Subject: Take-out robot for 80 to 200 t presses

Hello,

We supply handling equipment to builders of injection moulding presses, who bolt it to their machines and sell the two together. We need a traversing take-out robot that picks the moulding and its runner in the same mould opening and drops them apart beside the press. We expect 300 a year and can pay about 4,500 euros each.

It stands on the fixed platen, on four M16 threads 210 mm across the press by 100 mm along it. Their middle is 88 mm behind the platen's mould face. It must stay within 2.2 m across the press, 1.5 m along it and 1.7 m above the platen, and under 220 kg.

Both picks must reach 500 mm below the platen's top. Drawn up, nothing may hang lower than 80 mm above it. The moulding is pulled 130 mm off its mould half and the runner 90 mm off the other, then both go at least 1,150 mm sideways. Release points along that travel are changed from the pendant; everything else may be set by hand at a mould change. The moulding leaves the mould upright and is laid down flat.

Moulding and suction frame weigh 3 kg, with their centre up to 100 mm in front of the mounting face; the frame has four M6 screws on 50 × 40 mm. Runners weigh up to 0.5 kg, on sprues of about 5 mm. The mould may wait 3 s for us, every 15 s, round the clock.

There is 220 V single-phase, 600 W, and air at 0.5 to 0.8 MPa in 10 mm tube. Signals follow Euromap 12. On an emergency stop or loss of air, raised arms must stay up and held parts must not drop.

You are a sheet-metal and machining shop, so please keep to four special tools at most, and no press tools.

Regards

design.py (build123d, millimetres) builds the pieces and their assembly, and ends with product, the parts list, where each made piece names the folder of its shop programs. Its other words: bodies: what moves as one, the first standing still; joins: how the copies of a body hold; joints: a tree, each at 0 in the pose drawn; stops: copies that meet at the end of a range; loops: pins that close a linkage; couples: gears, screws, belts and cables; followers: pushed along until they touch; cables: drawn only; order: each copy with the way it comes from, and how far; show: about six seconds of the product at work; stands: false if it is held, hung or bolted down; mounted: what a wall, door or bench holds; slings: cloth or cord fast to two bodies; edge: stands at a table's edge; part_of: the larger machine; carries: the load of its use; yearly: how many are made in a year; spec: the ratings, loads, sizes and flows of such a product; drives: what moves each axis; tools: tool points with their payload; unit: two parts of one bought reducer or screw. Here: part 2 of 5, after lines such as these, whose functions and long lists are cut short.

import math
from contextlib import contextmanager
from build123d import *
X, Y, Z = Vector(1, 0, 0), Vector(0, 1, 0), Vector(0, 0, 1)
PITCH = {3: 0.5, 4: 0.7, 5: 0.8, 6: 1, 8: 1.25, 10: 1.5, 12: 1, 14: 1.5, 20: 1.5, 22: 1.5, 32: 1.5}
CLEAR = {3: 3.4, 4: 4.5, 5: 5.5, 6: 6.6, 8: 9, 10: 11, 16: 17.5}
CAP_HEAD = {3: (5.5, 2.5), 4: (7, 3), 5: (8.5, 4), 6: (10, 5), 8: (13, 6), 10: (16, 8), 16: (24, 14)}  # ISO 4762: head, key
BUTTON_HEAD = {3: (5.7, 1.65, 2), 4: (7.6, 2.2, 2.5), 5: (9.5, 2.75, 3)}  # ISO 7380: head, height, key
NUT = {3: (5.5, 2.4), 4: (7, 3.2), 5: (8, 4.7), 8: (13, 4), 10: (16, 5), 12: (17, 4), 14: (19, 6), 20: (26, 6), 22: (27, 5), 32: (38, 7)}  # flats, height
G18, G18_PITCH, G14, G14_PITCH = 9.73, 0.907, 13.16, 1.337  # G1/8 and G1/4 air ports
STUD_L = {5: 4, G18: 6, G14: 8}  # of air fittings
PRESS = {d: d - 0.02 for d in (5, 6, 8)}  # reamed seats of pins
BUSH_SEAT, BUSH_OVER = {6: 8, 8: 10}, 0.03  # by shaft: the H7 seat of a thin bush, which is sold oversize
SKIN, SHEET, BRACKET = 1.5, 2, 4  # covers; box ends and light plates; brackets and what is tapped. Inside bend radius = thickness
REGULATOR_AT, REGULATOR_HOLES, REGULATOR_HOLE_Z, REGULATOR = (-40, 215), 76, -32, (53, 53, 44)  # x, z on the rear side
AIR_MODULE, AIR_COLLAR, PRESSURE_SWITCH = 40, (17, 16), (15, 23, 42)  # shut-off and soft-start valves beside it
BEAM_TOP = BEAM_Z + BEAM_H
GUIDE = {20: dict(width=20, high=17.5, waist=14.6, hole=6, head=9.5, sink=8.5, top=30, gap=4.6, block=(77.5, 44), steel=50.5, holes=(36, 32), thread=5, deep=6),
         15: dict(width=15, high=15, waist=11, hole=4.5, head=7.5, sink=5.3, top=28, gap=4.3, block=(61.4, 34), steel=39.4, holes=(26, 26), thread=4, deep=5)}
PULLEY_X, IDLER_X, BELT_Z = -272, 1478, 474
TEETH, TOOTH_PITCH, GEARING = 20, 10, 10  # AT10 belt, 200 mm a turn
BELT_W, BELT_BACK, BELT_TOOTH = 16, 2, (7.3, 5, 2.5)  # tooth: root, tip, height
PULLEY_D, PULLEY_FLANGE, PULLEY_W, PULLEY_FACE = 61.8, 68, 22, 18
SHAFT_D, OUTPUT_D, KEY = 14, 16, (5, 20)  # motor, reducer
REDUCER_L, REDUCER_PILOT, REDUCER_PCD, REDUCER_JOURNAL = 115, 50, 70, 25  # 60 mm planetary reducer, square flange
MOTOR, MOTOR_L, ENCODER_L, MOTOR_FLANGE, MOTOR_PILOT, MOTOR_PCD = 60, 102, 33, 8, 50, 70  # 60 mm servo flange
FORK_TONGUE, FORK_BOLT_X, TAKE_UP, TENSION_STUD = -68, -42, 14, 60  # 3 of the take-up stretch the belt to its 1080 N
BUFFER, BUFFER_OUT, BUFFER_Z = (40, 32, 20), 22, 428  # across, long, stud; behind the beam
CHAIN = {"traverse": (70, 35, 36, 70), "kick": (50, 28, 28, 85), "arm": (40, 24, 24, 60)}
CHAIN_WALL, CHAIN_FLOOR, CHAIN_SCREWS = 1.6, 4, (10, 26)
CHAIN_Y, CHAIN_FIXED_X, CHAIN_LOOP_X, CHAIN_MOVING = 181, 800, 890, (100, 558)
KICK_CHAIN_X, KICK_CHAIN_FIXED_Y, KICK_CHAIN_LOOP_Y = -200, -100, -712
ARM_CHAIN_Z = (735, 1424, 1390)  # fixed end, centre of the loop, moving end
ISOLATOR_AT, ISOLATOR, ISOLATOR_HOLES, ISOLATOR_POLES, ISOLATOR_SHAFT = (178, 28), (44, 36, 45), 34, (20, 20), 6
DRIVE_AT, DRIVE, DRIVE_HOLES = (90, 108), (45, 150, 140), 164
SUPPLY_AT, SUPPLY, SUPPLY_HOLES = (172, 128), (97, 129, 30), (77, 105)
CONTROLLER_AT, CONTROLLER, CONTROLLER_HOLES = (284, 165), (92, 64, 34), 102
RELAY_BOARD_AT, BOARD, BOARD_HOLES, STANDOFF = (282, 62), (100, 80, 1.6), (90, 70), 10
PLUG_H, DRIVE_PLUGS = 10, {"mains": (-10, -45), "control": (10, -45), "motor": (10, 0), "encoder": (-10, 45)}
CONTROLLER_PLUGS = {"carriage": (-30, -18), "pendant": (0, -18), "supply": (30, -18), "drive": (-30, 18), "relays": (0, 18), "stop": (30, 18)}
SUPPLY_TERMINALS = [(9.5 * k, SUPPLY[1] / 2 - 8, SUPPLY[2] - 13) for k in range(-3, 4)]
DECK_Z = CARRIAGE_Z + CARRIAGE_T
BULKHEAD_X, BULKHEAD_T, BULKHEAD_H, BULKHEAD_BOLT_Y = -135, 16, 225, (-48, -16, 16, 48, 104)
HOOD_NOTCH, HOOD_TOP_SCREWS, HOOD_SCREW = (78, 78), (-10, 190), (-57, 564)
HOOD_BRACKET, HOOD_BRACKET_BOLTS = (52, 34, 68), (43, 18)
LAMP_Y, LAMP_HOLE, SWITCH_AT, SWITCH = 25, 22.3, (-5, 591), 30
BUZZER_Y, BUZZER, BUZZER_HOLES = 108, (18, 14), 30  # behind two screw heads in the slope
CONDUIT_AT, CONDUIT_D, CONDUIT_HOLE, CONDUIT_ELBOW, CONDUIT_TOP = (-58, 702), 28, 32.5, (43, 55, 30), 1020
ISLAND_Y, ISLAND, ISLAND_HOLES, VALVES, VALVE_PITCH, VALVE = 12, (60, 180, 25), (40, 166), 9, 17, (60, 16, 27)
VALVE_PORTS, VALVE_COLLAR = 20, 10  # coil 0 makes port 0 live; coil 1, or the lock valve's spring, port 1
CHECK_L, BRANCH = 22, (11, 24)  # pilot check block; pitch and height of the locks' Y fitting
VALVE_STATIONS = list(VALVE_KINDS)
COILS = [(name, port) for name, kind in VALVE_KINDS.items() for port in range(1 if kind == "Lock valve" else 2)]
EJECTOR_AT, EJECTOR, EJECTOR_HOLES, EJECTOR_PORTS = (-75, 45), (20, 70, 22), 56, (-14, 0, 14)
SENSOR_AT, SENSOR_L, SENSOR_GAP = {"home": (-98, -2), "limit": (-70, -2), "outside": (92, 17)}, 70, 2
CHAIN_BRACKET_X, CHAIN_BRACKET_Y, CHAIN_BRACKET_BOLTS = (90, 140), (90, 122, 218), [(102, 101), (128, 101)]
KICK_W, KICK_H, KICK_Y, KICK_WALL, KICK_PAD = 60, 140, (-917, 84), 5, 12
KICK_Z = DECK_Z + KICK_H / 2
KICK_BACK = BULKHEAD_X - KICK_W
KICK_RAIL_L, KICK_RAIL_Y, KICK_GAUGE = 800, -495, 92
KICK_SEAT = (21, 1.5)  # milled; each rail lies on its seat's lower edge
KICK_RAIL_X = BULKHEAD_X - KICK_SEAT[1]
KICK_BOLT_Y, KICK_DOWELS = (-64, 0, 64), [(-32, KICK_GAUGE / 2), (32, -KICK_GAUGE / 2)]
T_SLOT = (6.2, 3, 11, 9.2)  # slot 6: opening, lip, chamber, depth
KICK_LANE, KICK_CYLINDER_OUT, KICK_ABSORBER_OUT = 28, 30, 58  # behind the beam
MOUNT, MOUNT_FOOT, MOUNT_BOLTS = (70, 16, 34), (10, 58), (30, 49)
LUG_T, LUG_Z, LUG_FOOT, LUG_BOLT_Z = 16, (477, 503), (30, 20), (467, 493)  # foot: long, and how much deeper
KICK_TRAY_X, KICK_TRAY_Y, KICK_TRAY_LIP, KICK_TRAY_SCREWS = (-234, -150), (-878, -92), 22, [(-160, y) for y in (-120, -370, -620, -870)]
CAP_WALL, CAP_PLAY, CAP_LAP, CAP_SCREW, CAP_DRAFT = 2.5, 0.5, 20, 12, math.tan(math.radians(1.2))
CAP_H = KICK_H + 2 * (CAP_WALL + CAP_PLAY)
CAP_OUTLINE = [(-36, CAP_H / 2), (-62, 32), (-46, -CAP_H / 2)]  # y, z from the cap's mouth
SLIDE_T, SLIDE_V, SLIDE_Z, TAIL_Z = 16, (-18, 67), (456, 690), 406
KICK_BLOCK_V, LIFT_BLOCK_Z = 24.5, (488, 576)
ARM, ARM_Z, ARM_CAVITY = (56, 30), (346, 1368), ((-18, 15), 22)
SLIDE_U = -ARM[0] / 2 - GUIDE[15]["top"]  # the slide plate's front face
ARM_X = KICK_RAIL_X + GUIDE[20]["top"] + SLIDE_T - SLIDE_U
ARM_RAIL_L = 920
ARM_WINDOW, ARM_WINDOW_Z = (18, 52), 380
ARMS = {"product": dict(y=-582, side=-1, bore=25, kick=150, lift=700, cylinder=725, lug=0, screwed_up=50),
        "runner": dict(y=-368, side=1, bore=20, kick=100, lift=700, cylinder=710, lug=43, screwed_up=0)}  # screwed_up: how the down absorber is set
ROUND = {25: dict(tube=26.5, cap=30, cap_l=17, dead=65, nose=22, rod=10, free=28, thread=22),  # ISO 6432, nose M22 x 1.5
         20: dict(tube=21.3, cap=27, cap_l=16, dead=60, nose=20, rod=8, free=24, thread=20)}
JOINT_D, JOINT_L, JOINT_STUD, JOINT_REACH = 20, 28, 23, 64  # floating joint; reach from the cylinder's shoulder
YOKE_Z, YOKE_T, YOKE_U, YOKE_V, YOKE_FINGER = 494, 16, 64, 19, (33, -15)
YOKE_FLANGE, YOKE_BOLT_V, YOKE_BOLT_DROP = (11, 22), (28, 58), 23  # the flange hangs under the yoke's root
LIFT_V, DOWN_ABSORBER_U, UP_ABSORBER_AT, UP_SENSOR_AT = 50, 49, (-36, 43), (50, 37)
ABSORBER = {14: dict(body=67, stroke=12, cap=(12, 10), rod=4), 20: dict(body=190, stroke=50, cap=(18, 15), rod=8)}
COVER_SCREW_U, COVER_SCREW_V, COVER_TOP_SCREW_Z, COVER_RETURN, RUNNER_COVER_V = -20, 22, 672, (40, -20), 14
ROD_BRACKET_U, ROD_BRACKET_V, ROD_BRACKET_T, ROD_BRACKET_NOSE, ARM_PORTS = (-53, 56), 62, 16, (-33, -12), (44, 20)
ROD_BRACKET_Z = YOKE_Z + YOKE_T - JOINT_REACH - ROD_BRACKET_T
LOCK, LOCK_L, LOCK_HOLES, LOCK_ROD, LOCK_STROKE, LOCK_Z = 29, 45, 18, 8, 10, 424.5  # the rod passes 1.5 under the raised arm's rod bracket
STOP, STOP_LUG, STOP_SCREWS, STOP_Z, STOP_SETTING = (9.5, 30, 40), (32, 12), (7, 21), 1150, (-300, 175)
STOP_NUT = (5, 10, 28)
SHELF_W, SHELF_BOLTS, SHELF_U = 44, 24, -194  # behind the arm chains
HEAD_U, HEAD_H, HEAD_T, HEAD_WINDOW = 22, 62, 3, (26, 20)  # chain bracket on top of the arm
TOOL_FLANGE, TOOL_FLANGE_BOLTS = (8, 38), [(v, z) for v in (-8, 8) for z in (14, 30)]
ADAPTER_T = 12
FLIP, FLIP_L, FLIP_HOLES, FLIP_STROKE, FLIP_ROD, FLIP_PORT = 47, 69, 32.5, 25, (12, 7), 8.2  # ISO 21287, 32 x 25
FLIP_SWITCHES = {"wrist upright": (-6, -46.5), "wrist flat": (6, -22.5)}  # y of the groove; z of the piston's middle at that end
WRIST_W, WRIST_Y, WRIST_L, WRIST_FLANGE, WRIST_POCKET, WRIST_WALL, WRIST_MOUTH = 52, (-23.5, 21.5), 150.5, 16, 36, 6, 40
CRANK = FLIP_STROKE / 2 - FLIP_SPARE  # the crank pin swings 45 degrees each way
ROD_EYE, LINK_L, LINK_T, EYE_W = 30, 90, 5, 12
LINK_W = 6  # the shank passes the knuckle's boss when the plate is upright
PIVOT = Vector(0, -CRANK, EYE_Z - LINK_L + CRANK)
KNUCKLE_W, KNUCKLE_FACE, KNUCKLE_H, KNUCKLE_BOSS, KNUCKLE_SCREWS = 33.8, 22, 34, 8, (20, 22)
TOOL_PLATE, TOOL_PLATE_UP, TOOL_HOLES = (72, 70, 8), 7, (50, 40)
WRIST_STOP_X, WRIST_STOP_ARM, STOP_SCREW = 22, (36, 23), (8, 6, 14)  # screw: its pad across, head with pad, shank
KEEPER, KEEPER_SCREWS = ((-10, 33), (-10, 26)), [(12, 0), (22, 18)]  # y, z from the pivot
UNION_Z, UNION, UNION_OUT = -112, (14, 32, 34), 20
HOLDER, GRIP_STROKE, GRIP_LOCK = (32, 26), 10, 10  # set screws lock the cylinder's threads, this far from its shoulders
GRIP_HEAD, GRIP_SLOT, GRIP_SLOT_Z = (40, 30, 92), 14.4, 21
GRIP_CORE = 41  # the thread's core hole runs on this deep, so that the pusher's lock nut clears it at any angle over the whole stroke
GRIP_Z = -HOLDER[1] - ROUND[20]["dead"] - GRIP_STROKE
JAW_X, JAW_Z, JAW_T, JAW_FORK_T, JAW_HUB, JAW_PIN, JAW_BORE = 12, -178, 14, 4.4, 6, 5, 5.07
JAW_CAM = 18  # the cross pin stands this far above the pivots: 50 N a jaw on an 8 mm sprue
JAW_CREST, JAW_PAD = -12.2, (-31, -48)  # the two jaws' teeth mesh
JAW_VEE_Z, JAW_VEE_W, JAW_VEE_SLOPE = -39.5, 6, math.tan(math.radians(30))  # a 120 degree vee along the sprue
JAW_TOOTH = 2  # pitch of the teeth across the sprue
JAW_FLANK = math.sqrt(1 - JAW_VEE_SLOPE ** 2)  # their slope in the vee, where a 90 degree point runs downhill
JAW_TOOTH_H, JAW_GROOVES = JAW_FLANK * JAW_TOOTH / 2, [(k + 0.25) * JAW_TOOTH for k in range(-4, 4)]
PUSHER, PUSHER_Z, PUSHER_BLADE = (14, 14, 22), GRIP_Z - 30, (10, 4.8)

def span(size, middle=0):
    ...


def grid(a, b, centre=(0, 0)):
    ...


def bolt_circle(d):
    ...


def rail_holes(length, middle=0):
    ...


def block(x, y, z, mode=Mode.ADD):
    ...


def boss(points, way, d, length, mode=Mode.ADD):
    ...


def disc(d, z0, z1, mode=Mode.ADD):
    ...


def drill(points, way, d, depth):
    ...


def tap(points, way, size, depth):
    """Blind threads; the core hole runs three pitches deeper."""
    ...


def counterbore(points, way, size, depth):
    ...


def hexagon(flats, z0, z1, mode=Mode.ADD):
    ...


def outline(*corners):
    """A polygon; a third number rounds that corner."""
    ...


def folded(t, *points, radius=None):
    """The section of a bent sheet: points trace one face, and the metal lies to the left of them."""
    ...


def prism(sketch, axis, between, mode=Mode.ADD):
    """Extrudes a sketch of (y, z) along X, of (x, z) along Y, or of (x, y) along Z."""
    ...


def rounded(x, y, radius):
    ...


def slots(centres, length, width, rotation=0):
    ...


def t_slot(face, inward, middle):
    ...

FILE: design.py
def make_hood_bracket():
    foot, wide, high = HOOD_BRACKET
    with BuildPart() as bracket:
        prism(folded(BRACKET, (-foot, 0), (0, 0), (0, high)), Y, span(wide))
        drill([(-HOOD_BRACKET_BOLTS[0], y) for y in span(HOOD_BRACKET_BOLTS[1])], Z, CLEAR[4], BRACKET)
        drill([(0, 0, HOOD_SCREW[1] - DECK_Z)], -X, 4, BRACKET)
    return bracket.part


def make_chain_bracket():
    foot, riser, end = CHAIN_BRACKET_Y
    shelf = CHAIN_MOVING[1] - CHAIN["traverse"][1] / 2 - DECK_Z - BRACKET
    with BuildPart() as bracket:
        prism(folded(BRACKET, (foot, 0), (riser, 0), (riser, shelf), (end, shelf)), X, CHAIN_BRACKET_X)
        drill(CHAIN_BRACKET_BOLTS, Z, CLEAR[5], BRACKET)
        drill([(CHAIN_MOVING[0] + s, CHAIN_Y, shelf) for s in CHAIN_SCREWS], Z, 4, BRACKET)
    return bracket.part


# ======================================================================== Kick beam

def make_kick_beam():
    """Origin in the rail face, at mid height."""
    back, pad, lane = KICK_WALL - KICK_W, span(24, KICK_GAUGE / 2), span(T_SLOT[2] + 8, KICK_LANE)
    floor, roof, behind_slot = KICK_WALL / 2, KICK_H / 2 - KICK_WALL, T_SLOT[3] + 4 - KICK_W
    chamber = [(-KICK_WALL, floor), (-KICK_WALL, pad[0]), (-KICK_PAD, pad[0]), (-KICK_PAD, pad[1]), (-KICK_WALL, pad[1]), (-KICK_WALL, roof),
               (back, roof), (back, lane[1]), (behind_slot, lane[1]), (behind_slot, lane[0]), (back, lane[0]), (back, floor)]
    with BuildPart() as beam:
        prism(rounded((-KICK_W, 0), span(KICK_H), 2), Y, KICK_Y)
        for up in (1, -1):
            prism(outline(*[(x, up * z, 2) for x, z in chamber]), Y, KICK_Y, Mode.SUBTRACT)
            prism(t_slot(-KICK_W, 1, up * KICK_LANE), Y, KICK_Y, Mode.SUBTRACT)
            datum = (up * KICK_GAUGE - GUIDE[20]["width"]) / 2
            prism(rounded(span(KICK_RAIL_L + 14, KICK_RAIL_Y), (datum, datum + KICK_SEAT[0]), 6.5), X, (-KICK_SEAT[1], 0), Mode.SUBTRACT)
            drill([(-KICK_W / 2, KICK_Y[0] + CAP_LAP - CAP_SCREW, up * KICK_H / 2)], Z * -up, 4, KICK_WALL)
        drill([(0, y, z) for y in rail_holes(KICK_RAIL_L, KICK_RAIL_Y) for z in span(KICK_GAUGE)], -X, 5, KICK_PAD)  # size 20 rail: M5 at 60
        drill([(0, y, z) for y in KICK_BOLT_Y for z in span(KICK_GAUGE)], -X, 8, KICK_PAD)
        drill([(0, y, z) for y, z in KICK_DOWELS], -X, PRESS[8], KICK_PAD)
        drill([(x - BULKHEAD_X, y, KICK_H / 2) for x, y in KICK_TRAY_SCREWS], -Z, 4, KICK_WALL)
    return beam.part


def kick_cap_skin():
    """Origin on the beam's axis, in the cap's mouth."""
    half, long = KICK_W / 2 + CAP_WALL + CAP_PLAY, KICK_H
    profile = [(y, z + math.copysign(1, z) * y * CAP_DRAFT, 10) for y, z in CAP_OUTLINE]
    with BuildPart() as skin:
        prism(outline((0, -CAP_H / 2), (0, CAP_H / 2), *profile), X, (-half, half))
        prism(outline((-half, 0), (half, 0), (half - long * CAP_DRAFT, -long), (long * CAP_DRAFT - half, -long)), Z, span(2 * CAP_H), Mode.INTERSECT)
        mouth, sides = skin.faces().sort_by(Axis.Y)[-1], [skin.faces().sort_by(Axis.X)[k] for k in (0, -1)]
        fillet([edge for side in sides for edge in side.edges() if edge not in mouth.edges()], CAP_WALL + 1.5)
    return skin.part


def kick_cap_shell():
    with BuildPart() as shell:
        add(kick_cap_skin())
        offset(amount=-CAP_WALL, openings=shell.faces().sort_by(Axis.Y)[-1])
        pad = [(-CAP_LAP, 0), (0, CAP_LAP * CAP_DRAFT / 2), (0, 1), (-CAP_LAP, 1)]  # the screws clamp on it
        for up in (1, -1):
            prism(outline(*[(y, up * (KICK_H / 2 + z)) for y, z in pad]), X, span(CAP_SCREW))
    return shell.part


def make_kick_cap():
    with BuildPart() as cap:
        add(kick_cap_shell())
        drill([(0, -CAP_SCREW, -CAP_H)], Z, CLEAR[4], 2 * CAP_H)
    return cap.part


def make_kick_tray():
    """Origin under the chain's fixed end, on the beam's top."""
    back, front = [x - KICK_CHAIN_X for x in KICK_TRAY_X]
    with BuildPart() as tray:
        prism(folded(BRACKET, (back, KICK_TRAY_LIP), (back, 0), (front, 0)), Y, [y - KICK_CHAIN_FIXED_Y for y in KICK_TRAY_Y])
        drill([(x - KICK_CHAIN_X, y - KICK_CHAIN_FIXED_Y) for x, y in KICK_TRAY_SCREWS], Z, CLEAR[4], BRACKET)
        drill([(0, -s) for s in CHAIN_SCREWS], Z, 4, BRACKET)
    return tray.part


def make_kick_stop():
    """Slides in a T-slot of the beam's back. Origin on the beam, in the face that looks at the lug; the foot runs to +y."""
    (reach, thick, high), (foot, long) = MOUNT, MOUNT_FOOT
    with BuildPart() as stop:
        prism(outline((0, 0), (0, long), (-foot, long, 2), (-foot, thick, 6.5), (-reach, thick, 2), (-reach, 0, 2)), Z, span(high))
        drill([(0, y) for y in MOUNT_BOLTS], -X, CLEAR[6], foot)
        drill([(-KICK_ABSORBER_OUT, 0)], Y, 14, thick)
    return stop.part


def make_kick_mount():
    with BuildPart() as mount:
        add(make_kick_stop())
        drill([(-KICK_CYLINDER_OUT, 0)], Y, 22, MOUNT[1])  # ISO 6432 nose
    return mount.part


def kick_lug(arm):
    """Reaches from the slide plate under the beam and up to its cylinder. Origin on the plate's back, at the beam's mid height."""
    back, lane = KICK_BACK - KICK_RAIL_X - GUIDE[20]["top"], -ARMS[arm]["side"] * KICK_LANE
    low, high = [z - KICK_Z for z in LUG_Z]
    inner, outer, top = back - KICK_CYLINDER_OUT + 12, back - MOUNT[0], lane + 14
    long, drop = LUG_FOOT
    foot = [(-long - drop, low, 10), (-long, low - drop, 6), (0, low - drop)]
    with BuildPart() as lug:
        prism(outline(*foot, (0, high), (inner, high, 6.5), (inner, top, 4), (outer, top, 4), (outer, high + 20, 20), (inner, low, 20)), Y, span(LUG_T))
        drill([(back - KICK_CYLINDER_OUT, -LUG_T / 2, lane)], Y, ROUND[ARMS[arm]["bore"]]["rod"], LUG_T)
        tap([(0, 0, z - KICK_Z) for z in LUG_BOLT_Z], -X, 8, 20)
    return lug.part


def make_product_lug():
    return kick_lug("product")


def make_runner_lug():
    return kick_lug("runner")


# ======================================================================== Slides and arms

KICK_BLOCK_BOLTS = [p for z in span(KICK_GAUGE, KICK_Z) for p in grid(*GUIDE[20]["holes"], (KICK_BLOCK_V, z))]
LIFT_BLOCK_BOLTS = [p for z in LIFT_BLOCK_Z for p in grid(*GUIDE[15]["holes"], (0, z))]
LOCK_BOLTS = grid(LOCK_HOLES, LOCK_HOLES, (0, LOCK_Z))
YOKE_MID = YOKE_Z + YOKE_T / 2
YOKE_BOLTS = [(v, YOKE_MID - drop) for v in YOKE_BOLT_V for drop in (0, YOKE_BOLT_DROP)]
YOKES = {"runner": "Lift yoke", "product": "Product yoke"}
YOKE_THREADS = (((0, LIFT_V), 22), ((DOWN_ABSORBER_U, 0), 20), (UP_ABSORBER_AT, 14), (UP_SENSOR_AT, 12))
ARM_CHAIN_U = (HEAD_U - CHAIN["arm"][1] / 2 - 2 * CHAIN["arm"][3], HEAD_U - CHAIN["arm"][1] / 2)  # standing run, moving end
SHELF_POST_U = ARM_CHAIN_U[0] - CHAIN["arm"][1] / 2
KICK_TRAY_Z = DECK_Z + KICK_H + BRACKET
KICK_CHAIN_Z = KICK_TRAY_Z + CHAIN["kick"][1] / 2
SHELF_Z = KICK_CHAIN_Z + 2 * CHAIN["kick"][3] - CHAIN["kick"][1] / 2
ARM_RAIL_Z = ARM_Z[1] - ARM_RAIL_L / 2
STOP_ENDS = (STOP_Z + STOP_SETTING[0] - CAP_HEAD[3][0] / 2, STOP_Z + STOP_SETTING[1] + STOP_NUT[2] + CAP_HEAD[3][0] / 2)  # screws that keep the nut in its slot


def slide_plate(arm):
    """Origin in the front face, opposite the arm's axis, at the kick beam's mid height."""
    (near, far), (low, high), tail = SLIDE_V, [z - KICK_Z for z in SLIDE_Z], TAIL_Z - KICK_Z

    def on_face(points):
        return [(0, v, z - KICK_Z) for v, z in points]

    with BuildPart() as plate:
        prism(outline((near, tail, 3), (-near, tail, 3), (-near, low, 6.5), (far, low, 3), (far, high), (near, high)), X, (-SLIDE_T, 0))
        counterbore(on_face(KICK_BLOCK_BOLTS), -X, 5, SLIDE_T)
        counterbore(on_face((ARMS[arm]["lug"], z) for z in LUG_BOLT_Z), -X, 8, SLIDE_T)
        counterbore(on_face(LOCK_BOLTS), -X, 4, SLIDE_T)
        drill(on_face(LIFT_BLOCK_BOLTS), -X, CLEAR[4], SLIDE_T)
        drill(on_face(YOKE_BOLTS), -X, CLEAR[6], SLIDE_T)
        drill(on_face([(0, LOCK_Z)]), -X, BUSH_SEAT[LOCK_ROD], SLIDE_T)  # wrapped bush, pressed in
        tap([(-SLIDE_T / 2, v, high) for v in span(SHELF_BOLTS)], -Z, 5, 12)
        tap([(-SLIDE_T / 2, far, COVER_TOP_SCREW_Z - KICK_Z)], -Y, 4, 9)
    return plate.part


def make_runner_slide():
    return slide_plate("runner")


def make_product_slide():
    with BuildPart() as plate:
        mirror(slide_plate("product"), about=Plane.XZ)
    return plate.part


def make_lift_yoke():
    """Holds the lift cylinder, both absorbers and the arm-up switch. Origin on the arm's axis."""
    far, (finger_u, finger_v) = SLIDE_V[1], YOKE_FINGER
    with BuildPart() as yoke:
        prism(outline((SLIDE_U, YOKE_V), (finger_u, YOKE_V, 6.5), (finger_u, finger_v, 4), (YOKE_U, finger_v, 4), (YOKE_U, far, 4), (SLIDE_U, far)), Z, span(YOKE_T))
        block((SLIDE_U, SLIDE_U + YOKE_FLANGE[0]), (YOKE_V, far), (-YOKE_T / 2 - YOKE_FLANGE[1], 0))
        drill([(SLIDE_U, v, -YOKE_BOLT_DROP) for v in YOKE_BOLT_V], X, 6, YOKE_FLANGE[0])
        for (u, v), size in YOKE_THREADS:
            drill([(u, v, -YOKE_T / 2)], Z, size, YOKE_T)
        tap([(SLIDE_U, v) for v in YOKE_BOLT_V], X, 6, 16)
        tap([(COVER_SCREW_U, far)], -Y, 4, 8)
        tap([(YOKE_U, COVER_SCREW_V)], -X, 4, 8)
    return yoke.part


def make_product_yoke():
    with BuildPart() as yoke:
        mirror(make_lift_yoke(), about=Plane.XZ)
    return yoke.part


def rod_bracket(arm):
    """Joins the piston rod to the arm; the lock's rod passes under its nose. Origin on the arm's axis."""
    (left, right), (nose_u, nose_v), face = ROD_BRACKET_U, ROD_BRACKET_NOSE, ARM[1] / 2
    with BuildPart() as bracket:
        prism(outline((left, nose_v, 3), (nose_u, nose_v, 3), (nose_u, face, 4.5), (right, face, 3), (right, ROD_BRACKET_V, 6), (left, ROD_BRACKET_V, 6)), Z, span(ROD_BRACKET_T))
        drill([(0, LIFT_V, -ROD_BRACKET_T / 2)], Z, CLEAR[ROUND[ARMS[arm]["bore"]]["rod"]], ROD_BRACKET_T)
        drill([(u, face) for u in span(ARM_PORTS[0])], Y, CLEAR[5], ROD_BRACKET_V)
    return bracket.part


def make_product_rod_bracket():
    return rod_bracket("product")


def make_runner_rod_bracket():
    return rod_bracket("runner")


def slide_cover(*ending):
    """Origin on the arm's axis, at the cover's lower edge."""
    far, low = SLIDE_V[1], SLIDE_Z[0]
    with BuildPart() as cover:
        prism(folded(SKIN, (SLIDE_U - SLIDE_T, far), (YOKE_U, far), *ending), Z, (0, SLIDE_Z[1] - low))
        drill([(COVER_SCREW_U, far, YOKE_MID - low), (SLIDE_U - SLIDE_T / 2, far, COVER_TOP_SCREW_Z - low)], Y, CLEAR[4], SKIN)
        drill([(YOKE_U, COVER_SCREW_V, YOKE_MID - low)], X, CLEAR[4], SKIN)
    return cover.part


def make_runner_cover():
    return slide_cover((YOKE_U, RUNNER_COVER_V))


def make_product_cover():
    with BuildPart() as cover:
        mirror(slide_cover((YOKE_U, COVER_RETURN[1]), COVER_RETURN), about=Plane.XZ)
    return cover.part


def slide_shelf():
    """Reaches back over the kick beam; the arm chain stands against its upright. Origin on the arm's axis, on the slide plate's top."""
    post, top = SHELF_POST_U - BRACKET, SHELF_Z - SLIDE_Z[1] - BRACKET
    with BuildPart() as shelf:
        prism(folded(BRACKET, (SHELF_U, top), (post, top), (post, 0), (SLIDE_U, 0)), Y, span(SHELF_W))
        drill([(SLIDE_U - SLIDE_T / 2, v) for v in span(SHELF_BOLTS)], Z, CLEAR[5], BRACKET)
        drill([(post, 0, ARM_CHAIN_Z[0] + s - SLIDE_Z[1]) for s in CHAIN_SCREWS], X, 4, BRACKET)
    return shelf.part


def make_chain_shelf():
    with BuildPart() as shelf:
        add(slide_shelf())
        drill([(KICK_CHAIN_X - ARM_X, SHELF_W / 2 - s, SHELF_Z - SLIDE_Z[1]) for s in CHAIN_SCREWS], -Z, 4, BRACKET)
    return shelf.part


def make_conduit_shelf():
    with BuildPart() as shelf:
        add(slide_shelf())
        drill([(KICK_CHAIN_X - ARM_X, 0, SHELF_Z - SLIDE_Z[1])], -Z, CONDUIT_HOLE, BRACKET)
    return shelf.part


def make_arm():
    """Hollow extrusion with a thick rail wall and a T-slot for the depth stop. Origin in the lower end."""
    low, long = ARM_Z[0], (0, ARM_Z[1] - ARM_Z[0])
    back, wall = -ARM[0] / 2, ARM[0] / 2 + ARM_CAVITY[0][0]
    with BuildPart() as arm:
        prism(rounded(span(ARM[0]), span(ARM[1]), 1.5), Z, long)
        prism(rounded(ARM_CAVITY[0], span(ARM_CAVITY[1]), 2), Z, long, Mode.SUBTRACT)
        prism(t_slot(-back, -1, 0), Z, long, Mode.SUBTRACT)
        prism(slots([(0, ARM_WINDOW_Z - low)], ARM_WINDOW[1], ARM_WINDOW[0], 90), Y, (-ARM[1], 0), Mode.SUBTRACT)
        drill([(back, 0, z - low) for z in rail_holes(ARM_RAIL_L, ARM_RAIL_Z)], X, 4, wall)  # size 15 rail: M4 at 60
        drill([(back, v, z) for v, z in TOOL_FLANGE_BOLTS], X, 5, wall + 2)
        drill([(0, 0, z - low) for z in STOP_ENDS], X, 3, -back)
        for way in (Y, -Y):
            tap([way * (-ARM[1] / 2) + Vector(u, 0, ROD_BRACKET_Z + ROD_BRACKET_T / 2 - low) for u in span(ARM_PORTS[0])], way, 5, 10)
        tap([(-ARM_PORTS[0] / 2, v, long[1]) for v in span(ARM_PORTS[1])], -Z, 5, 12)
    return arm.part


def make_arm_head():
    with BuildPart() as head:
        prism(folded(HEAD_T, (-ARM[0] / 2, 0), (HEAD_U + HEAD_T, 0), (HEAD_U + HEAD_T, HEAD_H)), Y, span(CHAIN["arm"][0]))
        prism(rounded(span(HEAD_WINDOW[0], -2), span(HEAD_WINDOW[1]), 3), Z, (0, HEAD_T), Mode.SUBTRACT)
        drill([(-ARM_PORTS[0] / 2, v) for v in span(ARM_PORTS[1])], Z, CLEAR[5], HEAD_T)
        drill([(HEAD_U, 0, ARM_CHAIN_Z[2] + s - ARM_Z[1]) for s in CHAIN_SCREWS], X, CLEAR[4], HEAD_T)
    return head.part


def make_depth_stop():
    (thick, wide, high), (reach, lug) = STOP, STOP_LUG
    with BuildPart() as stop:
        block((0, thick), span(wide), (0, high))
        block((0, reach), span(wide), (high - lug, high))
        counterbore([(thick, 0, z) for z in STOP_SCREWS], -X, 5, thick)
    return stop.part


def make_stop_nut():
    with BuildPart() as nut:
        block((-STOP_NUT[0], 0), span(STOP_NUT[1]), (0, STOP_NUT[2]))
        drill([(0, 0, z) for z in STOP_SCREWS], -X, 5, STOP_NUT[0])
    return nut.part


# ======================================================================== Wrist and gripper

def tool_flange(wide, thick):
    """An angle that bears on the arm's end and is screwed to its rail wall."""
    back = -ARM[0] / 2 - TOOL_FLANGE[0]
    with BuildPart() as flange:
        block((back, ARM[0] / 2), span(wide), (-thick, 0))
        block((back, -ARM[0] / 2), span(wide), (0, TOOL_FLANGE[1]))
        drill([(back, v, z) for v, z in TOOL_FLANGE_BOLTS], X, CLEAR[5], TOOL_FLANGE[0])
    return flange.part


def make_wrist_adapter():
    with BuildPart() as adapter:
        add(tool_flange(FLIP, ADAPTER_T))
        counterbore(grid(FLIP_HOLES, FLIP_HOLES), -Z, 5, ADAPTER_T)
    return adapter.part


WRIST_PIVOT = PIVOT + Z * (ADAPTER_T + FLIP_L)  # from the wrist body's top
WRIST_STOPS = [stop for x in span(2 * WRIST_STOP_X)
               for stop in ((Vector(x, WRIST_Y[0], WRIST_PIVOT.Z + WRIST_STOP_ARM[0]), -Y), (Vector(x, WRIST_PIVOT.Y + WRIST_STOP_ARM[1], -WRIST_L), -Z))]


def make_wrist_body():
    with BuildPart() as body:
        block(span(WRIST_W), WRIST_Y, (-WRIST_L, 0))
        prism(rounded(span(WRIST_POCKET), (-2 * WRIST_L, -WRIST_FLANGE), 8.5), Y, (WRIST_Y[0] + WRIST_WALL, WRIST_Y[1]), Mode.SUBTRACT)
        prism(rounded(span(WRIST_POCKET), (-2 * WRIST_L, WRIST_MOUTH - WRIST_L), 8.5), Y, WRIST_Y, Mode.SUBTRACT)
        drill([(0, 0)], -Z, 18, WRIST_FLANGE)
        tap(grid(FLIP_HOLES, FLIP_HOLES), -Z, 5, 11)
        drill([WRIST_PIVOT - X * (WRIST_W / 2)], X, PRESS[8], WRIST_W)  # the pivot pin is pressed in
        tap([(WRIST_W / 2, 0, UNION_Z + ADAPTER_T + FLIP_L)], -X, 4, (WRIST_W - WRIST_POCKET) / 2)
        drill([WRIST_PIVOT + (-WRIST_W / 2, y, z) for y, z in KEEPER_SCREWS], X, 3, WRIST_W)
        for point, way in WRIST_STOPS:
            tap([point], -way, 4, 11)
    return body.part


def make_pivot_keeper():
    """Covers an end of the wrist's pivot pin. Origin on the pivot."""
    with BuildPart() as keeper:
        prism(rounded(*KEEPER, 8), X, span(SHEET))
        drill([(-SHEET / 2, y, z) for y, z in KEEPER_SCREWS], X, CLEAR[3], SHEET)
    return keeper.part


def make_wrist_knuckle():
    """Origin on the pivot. The flanks run at 45 degrees into the pivot's boss; the crank is a blade between the links."""
    half, apex = KNUCKLE_H / 2, KNUCKLE_BOSS * math.sqrt(2)
    with BuildPart() as knuckle:
        prism(outline((-KNUCKLE_FACE, -half), (apex - half, -half, 2), (apex, 0, KNUCKLE_BOSS), (apex - half, half, 2), (-KNUCKLE_FACE, half)), X, span(KNUCKLE_W))
        prism(outline((-half, -half), (CRANK + 7, -CRANK - 7.5, 7), (CRANK + 7, apex - CRANK - 7, 7), (0, apex), (-half, apex)), X, span(EYE_W - 0.2))
        drill([(-KNUCKLE_W / 2, 0)], X, BUSH_SEAT[8], KNUCKLE_W)  # two flanged bushes
        drill([(-KNUCKLE_W / 2, CRANK, -CRANK)], X, BUSH_SEAT[6], KNUCKLE_W)  # plain bush
        tap([(x, -KNUCKLE_FACE, z) for x, z in grid(*KNUCKLE_SCREWS)], Y, 4, 8)
    return knuckle.part


def make_wrist_link():
    """Origin at the crank pin. Both pins are pressed in."""
    with BuildPart() as link:
        with BuildSketch(Plane.YZ) as shape:
            Circle(6.5)
            Rectangle(LINK_W, LINK_L, align=(Align.CENTER, Align.MIN))
            with Locations((0, LINK_L)):
                Circle(8)
            fillet(shape.vertices().filter_by(lambda v: abs(abs(v.X) - LINK_W / 2) < 0.01), 3)
        extrude(amount=LINK_T)
        drill([(0, 0, 0)], X, PRESS[6], LINK_T)
        drill([(0, 0, LINK_L)], X, PRESS[8], LINK_T)
    return link.part


def make_tool_plate():
    """Origin in the back face, opposite the pivot. Four M6 threads take the suction frame."""
    wide, high, thick = TOOL_PLATE
    with BuildPart() as plate:
        prism(rounded(span(wide), span(high, TOOL_PLATE_UP), 3), Y, (-thick, 0))
        counterbore([(x, -thick, z) for x, z in grid(*KNUCKLE_SCREWS)], Y, 4, thick)
        drill([(x, 0, z) for x, z in grid(*TOOL_HOLES, (0, TOOL_PLATE_UP))], -Y, 6, thick)
    return plate.part


def make_gripper_holder():
    with BuildPart() as holder:
        add(tool_flange(*HOLDER))
        drill([(0, 0)], -Z, 22, HOLDER[1])
        drill([(0, 0, GRIP_LOCK - HOLDER[1])], X, 4, ARM[0] / 2)
    return holder.part


def make_gripper_head():
    wide, thick, long = GRIP_HEAD
    with BuildPart() as head:
        block(span(wide), span(thick), (-long, 0))
        prism(slots([(0, -long)], 2 * (long - GRIP_SLOT_Z), GRIP_SLOT, 90), X, span(wide), Mode.SUBTRACT)
        tap([(0, 0)], -Z, 22, ROUND[20]["nose"] + 3)
        drill([(0, 0)], -Z, 22 - PITCH[22], GRIP_CORE)
        drill([(0, 0, -GRIP_LOCK)], X, 4, wide / 2)
        drill([(x, -thick / 2, JAW_Z - GRIP_Z) for x in span(2 * JAW_X)], Y, PRESS[JAW_PIN], thick)
    return head.part


def make_gripper_pusher():
    (wide, thick, high), (blade, thin) = PUSHER, PUSHER_BLADE
    pin = JAW_Z + JAW_CAM - PUSHER_Z
    half = [(wide / 2, 0), (wide / 2, -high), (blade / 2, pin - blade / 2, 4)]
    with BuildPart() as pusher:
        prism(outline(*half, *[(-x, *rest) for x, *rest in half[::-1]]), Y, span(thin))
        block(span(wide), span(thick), (-high, 0))
        tap([(0, 0)], -Z, 8, 16)
        drill([(0, -thin / 2, pin)], Y, PRESS[JAW_PIN], thin)
    return pusher.part


JAW_VEE_X = JAW_CREST + JAW_VEE_SLOPE * JAW_VEE_W / 2  # the vee's bottom


def gripper_jaw_body():
    aim, reach = 180 - math.degrees(math.atan2(JAW_CAM, JAW_X)), math.hypot(JAW_CAM, JAW_X) + 3
    (top, tip), (below, above) = JAW_PAD, span(JAW_VEE_W, JAW_VEE_Z)
    with BuildSketch() as finger:
        add(outline((-JAW_HUB, 0), (-JAW_HUB, top + 8, 3), (JAW_CREST, top), (JAW_CREST, above), (JAW_VEE_X, JAW_VEE_Z, 2.4), (JAW_CREST, below), (JAW_CREST, tip),
                    (-JAW_HUB, tip, 3), (JAW_HUB, tip / 2, 3), (JAW_HUB, 0)))
        Circle(JAW_HUB)
    with BuildSketch() as forked:
        add(finger.sketch)
        Rectangle(reach, 2 * JAW_HUB, rotation=aim, align=(Align.MIN, Align.CENTER))
        fillet(forked.vertices().sort_by_distance((-JAW_HUB, -JAW_HUB, 0))[0], 2.5)
        with PolarLocations(reach, 1, aim):
            SlotCenterToCenter(2 * (reach - math.hypot(JAW_CAM - GRIP_STROKE, JAW_X)) + 1, JAW_PIN + 0.1, mode=Mode.SUBTRACT)
    with BuildPart() as jaw:
        prism(finger.sketch, Y, span(JAW_T))
        prism(forked.sketch, Y, (JAW_T / 2 - JAW_FORK_T, JAW_T / 2))
        drill([(0, -JAW_T / 2)], Y, JAW_BORE, JAW_T)
    return jaw.part


def make_gripper_jaw():
    """The pusher's cross pin wedges up its slanting fork. Origin on the pivot."""
    def grooves(crest, flank):
        root, half = crest + JAW_TOOTH_H, JAW_TOOTH / 2
        teeth = [point for y in JAW_GROOVES for point in ((root, y), (root - flank * half, y + half))]
        return outline(*teeth, (crest - 1, teeth[-1][1]), (crest - 1, teeth[0][1]))

    with BuildPart() as jaw:
        add(gripper_jaw_body())
        prism(grooves(JAW_CREST, 1), Z, (JAW_PAD[0] + 2, JAW_PAD[1]), Mode.SUBTRACT)
        for up in (1, -1):
            extrude(Plane.XY.offset(JAW_VEE_Z) * grooves(JAW_VEE_X, JAW_FLANK), amount=JAW_VEE_W, dir=Vector(-JAW_VEE_SLOPE, 0, up).normalized(), mode=Mode.SUBTRACT)
    return jaw.part


# ======================================================================== Standard parts

def cap_screw(size, length):
    head, key = CAP_HEAD[size]
    with BuildPart() as screw:
        disc(size, -length, 0)
        disc(head, 0, size)
        hexagon(key, 0.45 * size, size, Mode.SUBTRACT)
    return screw.part


def button_screw(size, length):
    head, high, key = BUTTON_HEAD[size]
    with BuildPart() as screw:
        disc(size, -length, 0)
        disc(head, 0, high)
        chamfer(screw.edges().sort_by(Axis.Z)[-1], 0.7 * high)
        hexagon(key, 0.4 * high, high, Mode.SUBTRACT)
    return screw.part


def hex_bolt(size, length):
    with BuildPart() as bolt:
        disc(size, -length, 0)
        hexagon(CAP_HEAD[size][0], 0, 2 * size / 3)
    return bolt.part


def set_screw(size, length):
    with BuildPart() as screw:
        disc(size, -length, 0)
        hexagon(size / 2, -size / 2, 0, Mode.SUBTRACT)
    return screw.part


def hex_nut(size):
    with BuildPart() as nut:
        hexagon(NUT[size][0], 0, NUT[size][1])
        disc(size, 0, NUT[size][1], Mode.SUBTRACT)
    return nut.part


def sleeve(bore, outside, length, flange=None):
    with BuildPart() as ring:
        disc(outside, 0, length)
        if flange:
            disc(flange, 0, 1)
        disc(bore, 0, length, Mode.SUBTRACT)
    return ring.part


def dowel(d, length):
    with BuildPart() as pin:
        disc(d, 0, length)
        chamfer(pin.edges().filter_by(GeomType.CIRCLE), d / 10)
    return pin.part


def make_board_standoff():
    with BuildPart() as standoff:
        hexagon(5.5, 0, STANDOFF)
        disc(3, -6, 0)
        disc(3, STANDOFF - 7, STANDOFF, Mode.SUBTRACT)
    return standoff.part


def make_slot_nut():
    with BuildPart() as nut:
        block(span(17), span(10.6), (-5, 0))
        disc(6, -5, 0, Mode.SUBTRACT)
    return nut.part


def make_pulley_key():
    with BuildPart() as key:
        block((OUTPUT_D / 2 - 3, OUTPUT_D / 2 + 2), span(KEY[0]), span(KEY[1]))
    return key.part


def make_rubber_buffer():
    d, long, shank = BUFFER
    with BuildPart() as buffer:
        disc(d, 0, long)
        fillet(buffer.edges().sort_by(Axis.Z)[-1], 5)
        disc(8, -shank, 0)
    return buffer.part


def make_tension_stud():
    with BuildPart() as rod:
        disc(8, -TENSION_STUD, 0)
    return rod.part


def make_stop_screw():
    pad, high, shank = STOP_SCREW
    with BuildPart() as screw:
        disc(4, -shank, 0)
        hexagon(pad, 0, high / 2)
        disc(pad - 0.2, 0, high)
    return screw.part


# ======================================================================== Bought guides and drive

def rail_section(size, play=0):
    guide = GUIDE[size]
    w, n, h = guide["width"] / 2 + play, guide["waist"] / 2 + play, guide["high"]
    half = [(w, 0), (w, 0.45 * h), (n, 0.58 * h), (n, 0.68 * h), (w, 0.8 * h), (w, h + play)]
    return outline(*half, *[(-y, z) for y, z in half[::-1]])


def profile_rail(size, length):
    guide = GUIDE[size]
    holes = [(x, 0, guide["high"]) for x in rail_holes(length)]
    with BuildPart() as rail:
        prism(rail_section(size), X, span(length))
        drill(holes, -Z, guide["hole"], guide["high"])
        drill(holes, -Z, guide["head"], guide["sink"])
    return rail.part


def rail_block(size):
    guide = GUIDE[size]
    (long, wide), top, gap = guide["block"], guide["top"], guide["gap"]
    with BuildPart() as carriage:
        block(span(guide["steel"]), span(wide), (gap, top))
        block(span(long), span(wide - 1), (gap, top - 1))  # end caps and wipers
        prism(rail_section(size, 0.05), X, span(long), Mode.SUBTRACT)
        drill([(x, y, top) for x, y in grid(*guide["holes"])], -Z, guide["thread"], guide["deep"])
    return carriage.part

PULLEY_SEAT = BELT_Z - PULLEY_W / 2 - BEAM_TOP  # the output shaft's shoulder, above the reducer's face
SHAFT_END = PULLEY_SEAT + PULLEY_W - 0.5


def make_reducer_housing():
    """Origin in the output face."""
    with BuildPart() as housing:
        disc(MOTOR, -REDUCER_L, 0)
        disc(REDUCER_PILOT - 0.03, 0, 6)
        for flange in ((-12, 0), (-REDUCER_L, 36 - REDUCER_L)):
            prism(rounded(span(MOTOR), span(MOTOR), 4), Z, flange)
        for d, low, high in ((REDUCER_JOURNAL + 0.1, -20, 6), (44.2, -70.1, -19.9), (26.1, -REDUCER_L, -70), (MOTOR_PILOT + 0.03, -REDUCER_L, 4 - REDUCER_L)):
            disc(d, low, high, Mode.SUBTRACT)
        drill(bolt_circle(REDUCER_PCD), -Z, 5, 10)
        drill([(x, y, -REDUCER_L) for x, y in bolt_circle(MOTOR_PCD)], Z, 5, 12)
    return housing.part


def make_reducer_output():
    with BuildPart() as carrier:
        for d, low, high in ((44, -60, -20), (REDUCER_JOURNAL, -20, PULLEY_SEAT), (OUTPUT_D, PULLEY_SEAT, SHAFT_END)):
            disc(d, low, high)
        block((OUTPUT_D / 2 - 3, OUTPUT_D), span(KEY[0]), span(KEY[1], BELT_Z - BEAM_TOP), Mode.SUBTRACT)
        drill([(0, 0, SHAFT_END)], -Z, 5, 12)
    return carrier.part


def make_reducer_input():
    with BuildPart() as sun:
        disc(44, -70, -60.1)
        disc(26, 6 - REDUCER_L, -70)
        disc(SHAFT_D, -REDUCER_L, 30 - REDUCER_L, Mode.SUBTRACT)
        block((0, SHAFT_D / 2 + 2.2), span(KEY[0]), (-REDUCER_L, 30 - REDUCER_L), Mode.SUBTRACT)
    return sun.part


MOTOR_PLUGS = (-MOTOR_L + 18, -MOTOR_L - ENCODER_L / 2)  # power, encoder


def make_servo_motor():
    """Origin in the flange's face."""
    with BuildPart() as motor:
        prism(rounded(span(MOTOR), span(MOTOR), 4), Z, (-MOTOR_L, 0))
        prism(rounded(span(MOTOR - 2), span(MOTOR - 2), 4), Z, (-MOTOR_L - ENCODER_L, -MOTOR_L))
        drill([(x, y, -MOTOR_FLANGE) for x, y in grid(MOTOR, MOTOR)], -Z, 27, MOTOR_L + ENCODER_L)
        disc(MOTOR_PILOT, 0, 3)
        boss([(MOTOR / 2 - 2, 0, z) for z in MOTOR_PLUGS], X, 16, 18)
        disc(SHAFT_D + 0.1, -MOTOR_L - 12, 3, Mode.SUBTRACT)
        disc(31, 13.9 - MOTOR_L, -19.9, Mode.SUBTRACT)
        drill(bolt_circle(MOTOR_PCD), -Z, CLEAR[5], MOTOR_FLANGE)
    return motor.part


def make_servo_rotor():
    with BuildPart() as rotor:
        disc(SHAFT_D, -MOTOR_L - 10, 30)
        disc(30, 14 - MOTOR_L, -20)
        block((0, SHAFT_D / 2 + 2), span(KEY[0]), (8, 28))  # the key comes with the shaft
    return rotor.part


def tooth(grow=0):
    """An AT10 tooth that points to -x from the belt's land."""
    root, tip, high = BELT_TOOTH
    return outline((0.4, -root / 2 - grow - 0.2), (0.4, root / 2 + grow + 0.2), (-high - grow, tip / 2 + grow), (-high - grow, -tip / 2 - grow))


def make_drive_pulley():
    with BuildPart() as pulley:
        with BuildSketch():
            Circle(PULLEY_D / 2)
            with PolarLocations(PULLEY_D / 2, TEETH):
                add(tooth(0.15), mode=Mode.SUBTRACT)
        extrude(amount=PULLEY_FACE / 2, both=True)
        for way in (Z, -Z):
            boss([way * (PULLEY_FACE / 2)], way, PULLEY_FLANGE, (PULLEY_W - PULLEY_FACE) / 2)
        disc(OUTPUT_D + 0.02, *span(PULLEY_W), Mode.SUBTRACT)
        block((0, OUTPUT_D / 2 + 2.3), span(KEY[0]), span(PULLEY_W), Mode.SUBTRACT)
    return pulley.part


def make_timing_belt():
    """Origin on the drive pulley's axis. Both ends meet in the carriage's clamp; it is drawn endless"""
    run, land, (root, tip, high) = IDLER_X - PULLEY_X, PULLEY_D / 2, BELT_TOOTH
    straight, step = range(0, run, TOOTH_PITCH), 360 / TEETH
    stations = ([(x, -90) for x in straight] + [(run, k * step - 90) for k in range(TEETH // 2)]
                + [(run - x, 90) for x in straight] + [(0, k * step + 90) for k in range(TEETH // 2)])
    flank = [(land, -root / 2), (land - high, -tip / 2), (land - high, tip / 2), (land, root / 2)]
    toothed = Wire.make_polygon([X * x + Vector(p).rotate(Axis.Z, angle) for x, angle in stations for p in flank])
    back = Pos(run / 2, 0) * SlotCenterToCenter(run, 2 * (land + BELT_BACK))
    with BuildPart() as belt:
        extrude(Pos(0, 0, -BELT_W / 2) * Face(back.wire(), [toothed]), amount=BELT_W, dir=Z, clean=False)
    return belt.part


# ======================================================================== Bought air parts

def ports(bore, stroke):
    """Front and rear port of a round cylinder, behind its shoulder."""
    size = ROUND[bore]
    return size["cap_l"] / 2, size["dead"] + stroke - size["cap_l"] / 2


def round_cylinder(bore, stroke, tail=0):
    """Origin in the shoulder; the rod points to +z and the ports to +y."""
    size = ROUND[bore]
    rear = -size["dead"] - stroke
    with BuildPart() as body:
        disc(size["tube"], rear, 0)
        boss([(0, 0, rear), (0, 0, -size["cap_l"])], Z, size["cap"], size["cap_l"])
        disc(22, 0, size["nose"])
        if tail:
            disc(22, rear - tail, rear)
        disc(size["rod"] + 0.1, -size["cap_l"], size["nose"], Mode.SUBTRACT)
        disc(bore - 1, rear + size["cap_l"], -size["cap_l"], Mode.SUBTRACT)
        drill([(0, size["cap"] / 2, -z) for z in ports(bore, stroke)], -Y, G18, STUD_L[G18] + 1)
    return body.part


def round_rod(bore, stroke):
    size = ROUND[bore]
    piston = (size["cap_l"] - size["dead"] - stroke, -size["cap_l"] - stroke)
    with BuildPart() as rod:
        disc(bore - 1.2, *piston)
        disc(size["rod"], piston[1], size["free"] + size["thread"])
    return rod.part


def reed_switch(bore):
    """On its band; the switch lies at -x of the barrel."""
    r = ROUND[bore]["tube"] / 2
    with BuildPart() as switch:
        disc(2 * r + 1.2, -4, 4)
        block((-r - 8, 0), span(8), span(24))
        disc(2 * r, -12, 12, Mode.SUBTRACT)
    return switch.part


def floating_joint(size):
    """Origin in the shoulder; the stud points to +z."""
    with BuildPart() as joint:
        disc(size, 0, JOINT_STUD)
        disc(JOINT_D, 8 - JOINT_L, 0)
        hexagon(17, -JOINT_L, 8 - JOINT_L)
        disc(size, -JOINT_L, 16 - JOINT_L, Mode.SUBTRACT)
    return joint.part


def make_flip_cylinder():
    """Origin in the rear face; the rod points to -z and the ports to -y."""
    with BuildPart() as body:
        prism(rounded(span(FLIP - 0.6), span(FLIP - 0.6), 4.5), Z, (-FLIP_L, 0))
        for z in ((-15, 0), (-FLIP_L, 15 - FLIP_L)):
            prism(rounded(span(FLIP), span(FLIP), 4.5), Z, z)
        for y, _ in FLIP_SWITCHES.values():
            block((FLIP / 2 - 4.5, FLIP), span(5, y), (-FLIP_L, 0), Mode.SUBTRACT)
        drill(grid(FLIP_HOLES, FLIP_HOLES), -Z, 5.2, FLIP_L)
        drill([(0, -FLIP / 2, -z) for z in (FLIP_PORT, FLIP_L - FLIP_PORT)], Y, G18, STUD_L[G18] + 1)
        disc(32, -29 - FLIP_STROKE, -15, Mode.SUBTRACT)
        disc(FLIP_ROD[0] + 0.1, -FLIP_L, -15, Mode.SUBTRACT)
    return body.part


def make_flip_rod():
    """Origin in the rod's end."""
    with BuildPart() as rod:
        disc(FLIP_ROD[0], 0, FLIP_L + FLIP_ROD[1] - 15)
        disc(31.8, FLIP_L + FLIP_ROD[1] - 29, FLIP_L + FLIP_ROD[1] - 15)
        disc(8, 0, 14, Mode.SUBTRACT)
    return rod.part


def make_flip_switch():
    with BuildPart() as switch:
        block((-4.5, 0.5), span(5), span(24))
    return switch.part


def make_rod_eye():
    """Origin in the ball; the stud points to +z."""
    with BuildPart() as eye:
        boss([(-4.5, 0)], X, 24, 9)
        boss([(-EYE_W / 2, 0)], X, 11, EYE_W)
        disc(8, 0, ROD_EYE + 12)
        drill([(-EYE_W / 2, 0)], X, 8.04, EYE_W)
    return eye.part


def make_lock_cylinder():
    """Origin in the front face; the rod points to +z and the port to +y."""
    with BuildPart() as body:
        prism(rounded(span(LOCK), span(LOCK), 3), Z, (-LOCK_L, 0))
        drill(grid(LOCK_HOLES, LOCK_HOLES), -Z, 4, 10)
        drill([(0, LOCK / 2, -6)], -Y, 5, 5)
        drill([(0, 0, -LOCK_L)], Z, 5, 5)
        disc(LOCK_ROD + 0.1, -12, 0, Mode.SUBTRACT)
        disc(16, -20 - LOCK_STROKE, -12, Mode.SUBTRACT)
    return body.part


def make_lock_rod():
    with BuildPart() as rod:
        disc(LOCK_ROD, -12, SLIDE_T + LOCK_STROKE + 1)
        disc(15.8, -20, -12)
        chamfer(rod.edges().sort_by(Axis.Z)[-1], 0.8)
    return rod.part


def make_lock_breather():
    with BuildPart() as breather:
        disc(5, -4, 0)
        disc(20, 0, 22)
        chamfer(breather.edges().sort_by(Axis.Z)[-1], 3)
    return breather.part


def absorber(size):
    """Origin in the front end of the threaded body."""
    unit = ABSORBER[size]
    with BuildPart() as body:
        disc(size, -unit["body"], 0)
        disc(unit["rod"] + 0.1, -6, 0, Mode.SUBTRACT)
        disc(unit["rod"] + 4.2, -12 - unit["stroke"], -6, Mode.SUBTRACT)
    return body.part


def plunger(size):
    """Origin under the cap."""
    unit = ABSORBER[size]
    with BuildPart() as rod:
        disc(unit["cap"][0], 0, unit["cap"][1])
        chamfer(rod.edges().sort_by(Axis.Z)[-1], 1.5)
        disc(unit["rod"], -6 - unit["stroke"], 0)
        disc(unit["rod"] + 4, -12 - unit["stroke"], -6 - unit["stroke"])
    return rod.part


ELBOW = {4: (10.5, 12, 18.5), 6: (12.5, 13.5, 20.5), 8: (15, 15, 23.5)}  # by tube: body, height of its axis, reach


def elbow(thread, tube):
    body, high, reach = ELBOW[tube]
    with BuildPart() as fitting:
        disc(thread, -STUD_L[thread], 0)
        hexagon(round(thread + 3), 0, 5)
        disc(body - 1, 4, high)
        boss([(-body / 2, 0, high)], X, body, reach + body / 2)
        drill([(reach, 0, high)], -X, tube, 14)
    return fitting.part


def cable_tie(bore):
    """Round a lift cylinder and its 8 mm tube."""
    r = ROUND[bore]["tube"] / 2
    lean = math.acos((r - 4.2) / (r + 4))
    with BuildPart() as tie:
        with BuildSketch():
            for grow, mode in ((1.2, Mode.ADD), (0, Mode.SUBTRACT)):
                flank = [(x + (radius + grow) * math.cos(lean), (radius + grow) * math.sin(lean)) for x, radius in ((0, r), (r + 4, 4.2))]
                add(outline(*flank, *[(x, -y) for x, y in flank[::-1]]), mode=mode)
                Circle(r + grow, mode=mode)
                with Locations((r + 4, 0)):
                    Circle(4.2 + grow, mode=mode)
        extrude(amount=3.8, both=True)
    return tie.part


def make_valve_manifold():
    with BuildPart() as manifold:
        block(span(ISLAND[0]), span(ISLAND[1]), (0, ISLAND[2]))
        drill(grid(*ISLAND_HOLES), Z, CLEAR[4], ISLAND[2])
        drill([(0, ISLAND[1] / 2, ISLAND[2] / 2)], -Y, G14, 10)  # supply
        boss([(x, ISLAND[1] / 2, ISLAND[2] / 2) for x in span(40)], Y, 13, 16)  # exhaust silencers
    return manifold.part


def make_inlet_fitting():
    with BuildPart() as fitting:
        disc(G14, -STUD_L[G14], 0)
        hexagon(AIR_COLLAR[0], 0, AIR_COLLAR[1])
        disc(10, 2, AIR_COLLAR[1], Mode.SUBTRACT)
    return fitting.part


def make_air_branch():
    pitch, high = BRANCH
    with BuildPart() as branch:
        disc(6, -VALVE_COLLAR, 0)
        prism(slots([(0, 0)], 2 * pitch, pitch), Z, (0, high))
        drill([(x, 0, high) for x in span(pitch)], -Z, 4, 14)
    return branch.part


def make_port_plug():
    with BuildPart() as plug:
        disc(6, -VALVE_COLLAR, 0)
        disc(8, 0, 12)
    return plug.part


def make_valve():
    with BuildPart() as valve:
        block(span(VALVE[0]), span(VALVE[1]), (0, VALVE[2]))
        boss([(x, 0, VALVE[2]) for x in span(VALVE_PORTS)], Z, 14, VALVE_COLLAR)
        drill([(x, 0, VALVE[2]) for x in span(VALVE_PORTS)], Z, 6, VALVE_COLLAR)
    return valve.part


def make_centre_valve():
    """Its block holds a pilot-operated check valve and a bleed button for each port."""
    with BuildPart() as valve:
        add(make_valve())
        block((-VALVE[0] / 2 - CHECK_L, -VALVE[0] / 2), span(VALVE[1]), (0, VALVE[2]))
        boss([(x, 0, VALVE[2]) for x in span(CHECK_L / 2, -(VALVE[0] + CHECK_L) / 2)], Z, 6, 3)
    return valve.part


def make_valve_coils():
    """Pilot coils, one above the other, with one plug-in rail across their outer ends."""
    with BuildPart() as coils:
        for name, port in COILS:
            y = (VALVE_STATIONS.index(name) - (VALVES - 1) / 2) * VALVE_PITCH
            block((0, 36), span(VALVE[1] - 2, y), span(VALVE[2] / 2 - 1, (port + 0.5) * VALVE[2] / 2))
        block((36, 48), span(VALVES * VALVE_PITCH), (0, VALVE[2]))
    return coils.part


def make_vacuum_ejector():
    wide, long, high = EJECTOR
    with BuildPart() as ejector:
        block(span(wide), span(long), (0, high))
        boss([(0, y, high) for y in EJECTOR_PORTS], Z, 11, 8)  # supply, vacuum, switch
        drill([(0, y) for y in span(EJECTOR_HOLES)], Z, CLEAR[4], high)
    return ejector.part


def make_tool_union():
    thick, wide, high = UNION
    with BuildPart() as union:
        prism(slots([(thick / 2, 0)], wide, thick, 90), Z, span(high - 8))
        boss([(thick / 2, y, -high / 2) for y in span(wide - thick)], Z, 11, high)
        drill([(thick / 2, y, -high / 2) for y in span(wide - thick)], Z, 6, high)
        drill([(0, 0)], X, CLEAR[4], thick)
    return union.part


def make_filter_regulator():
    """The air service unit, sold coupled; the air runs toward +x. Origin in its bracket's back."""
    wide, deep, high = REGULATOR
    middle, top = BRACKET + deep / 2, AIR_MODULE / 2
    shut_off, soft_start = span(wide + AIR_MODULE)
    with BuildPart() as unit:
        block(span(REGULATOR_HOLES + 16), (0, BRACKET), (REGULATOR_HOLE_Z - 8, high / 2))
        block(span(wide), (BRACKET, BRACKET + deep), span(high))
        boss([(0, middle, 0)], Z, 38, 78)  # knob
        boss([(0, middle, 0)], -Z, 44, 105)  # bowl
        boss([(0, middle, 0)], -Z, 12, 122)  # drain
        boss([(0, middle, 0)], Y, 42, deep / 2 + 14)  # gauge
        for x, way in ((shut_off, -X), (soft_start, X)):
            block(span(AIR_MODULE, x), span(AIR_MODULE, middle), span(AIR_MODULE))
            boss([Vector(x, middle) + way * top], way, *AIR_COLLAR)  # 10 mm push-in port
        boss([(shut_off, middle, top)], Z, 30, 12)
        block(span(36, shut_off), span(8, middle), (top + 12, top + 28))  # the shut-off valve's handle
        drill([(shut_off, middle - 4, top + 20)], Y, 7, 8)  # for a padlock
        block(span(PRESSURE_SWITCH[0], soft_start), span(PRESSURE_SWITCH[1], middle), (top, top + PRESSURE_SWITCH[2]))
        drill([(x, 0, REGULATOR_HOLE_Z) for x in span(REGULATOR_HOLES)], Y, CLEAR[5], BRACKET)
    return unit.part


# ======================================================================== Bought electrics. Origins in the mounting face, z away from it

def make_proximity_switch():
    with BuildPart() as switch:
        disc(12, 0, SENSOR_L)
        disc(8, SENSOR_L, SENSOR_L + 6)
    return switch.part


def make_signal_lamp():
    with BuildPart() as lamp:
        disc(29, 0, 3)
        disc(22, -42, 0)
    return lamp.part


def make_lamp_lens():
    with BuildPart() as lens:
        disc(27, 3, 12)
        fillet(lens.edges().sort_by(Axis.Z)[-1], 4)
    return lens.part


def make_buzzer():
    with BuildPart() as buzzer:
        prism(slots([(0, 0)], BUZZER_HOLES + 8, 8, 90), Z, (0, SHEET))
        disc(BUZZER[0], 0, BUZZER[1])
        drill([(0, y) for y in span(BUZZER_HOLES)], Z, CLEAR[3], SHEET)
    return buzzer.part


def make_vacuum_switch():
    with BuildPart() as switch:
        block(span(SWITCH), span(SWITCH), (-26, 0))
        block(span(SWITCH + 4), span(SWITCH + 4), (0, 4))
        block(span(SWITCH - 6), (-2, 12), (3.4, 4), Mode.SUBTRACT)  # display
        boss([(x, -9, 4) for x in (-9, 0, 9)], Z, 5, 1)
        for side in (1, -1):  # panel clips
            prism(outline((side * SWITCH / 2, -SKIN), (side * (SWITCH / 2 + 0.7), -SKIN), (side * SWITCH / 2, -8)), Y, span(10))
    return switch.part


def make_servo_drive():
    wide, high, deep = DRIVE
    with BuildPart() as drive:
        block(span(wide), span(high), (0, deep))
        block(span(wide), span(DRIVE_HOLES + 12), (0, 4))
        drill([(0, y) for y in span(DRIVE_HOLES)], Z, CLEAR[4], 4)
        for x, y in DRIVE_PLUGS.values():
            block(span(14, x), span(34, y), (deep, deep + PLUG_H))
        for z in range(14, 70, 9):  # heat sink
            block((-wide / 2, 12 - wide / 2), span(high), (z, z + 6), Mode.SUBTRACT)
    return drive.part


def make_power_supply():
    wide, long, high = SUPPLY
    with BuildPart() as supply:
        block(span(wide), span(long), (0, high))
        block(span(wide), (long / 2 - 17, long / 2), (high - 13, high), Mode.SUBTRACT)
        boss(SUPPLY_TERMINALS, Z, 6.5, 2.5)
        drill(grid(*SUPPLY_HOLES), Z, 3, 3)
    return supply.part


def make_controller():
    wide, high, deep = CONTROLLER
    with BuildPart() as controller:
        block(span(wide), span(high), (0, deep))
        block(span(CONTROLLER_HOLES + 10), span(20), (0, 4))
        drill([(x, 0) for x in span(CONTROLLER_HOLES)], Z, CLEAR[4], 4)
        for x, y in CONTROLLER_PLUGS.values():
            block(span(24, x), span(12, y), (deep, deep + PLUG_H))
    return controller.part


def din_rail(length, holes):
    with BuildPart() as rail:
        prism(outline((-13.5, 0), (13.5, 0), (13.5, 6.5), (17.5, 6.5), (17.5, 7.5), (12.5, 7.5), (12.5, 1), (-12.5, 1), (-12.5, 7.5), (-17.5, 7.5), (-17.5, 6.5), (-13.5, 6.5)), X, span(length))
        drill([(x, 0) for x in span(holes)], Z, CLEAR[4], 1)
    return rail.part


def rail_device(wide, high, deep):
    """Snaps over the lips of the TH35 rail."""
    with BuildPart() as device:
        block(span(wide), span(high), (4, deep - 14))
        block(span(wide), span(45), (deep - 14, deep))
        block(span(wide - 12), span(8), (deep, deep + 7))
        block(span(wide), span(35.1), (6.5, 7.5), Mode.SUBTRACT)
        block(span(wide), span(34), (4, 6.5), Mode.SUBTRACT)
        drill([(x, y, deep - 14) for x, y in grid(wide / 2, (high + 45) / 2)], -Z, 5, 4)
    return device.part


def make_isolator():
    wide, high, deep = ISOLATOR
    with BuildPart() as switch:
        prism(rounded(span(wide), span(high), 3), Z, (0, deep))
        disc(ISOLATOR_SHAFT + 0.1, 0, deep / 2, Mode.SUBTRACT)
        drill([(x, 0) for x in span(ISOLATOR_HOLES)], Z, 4, 10)
        drill([(x, y, deep) for x, y in grid(*ISOLATOR_POLES)], -Z, 5, 4)
    return switch.part
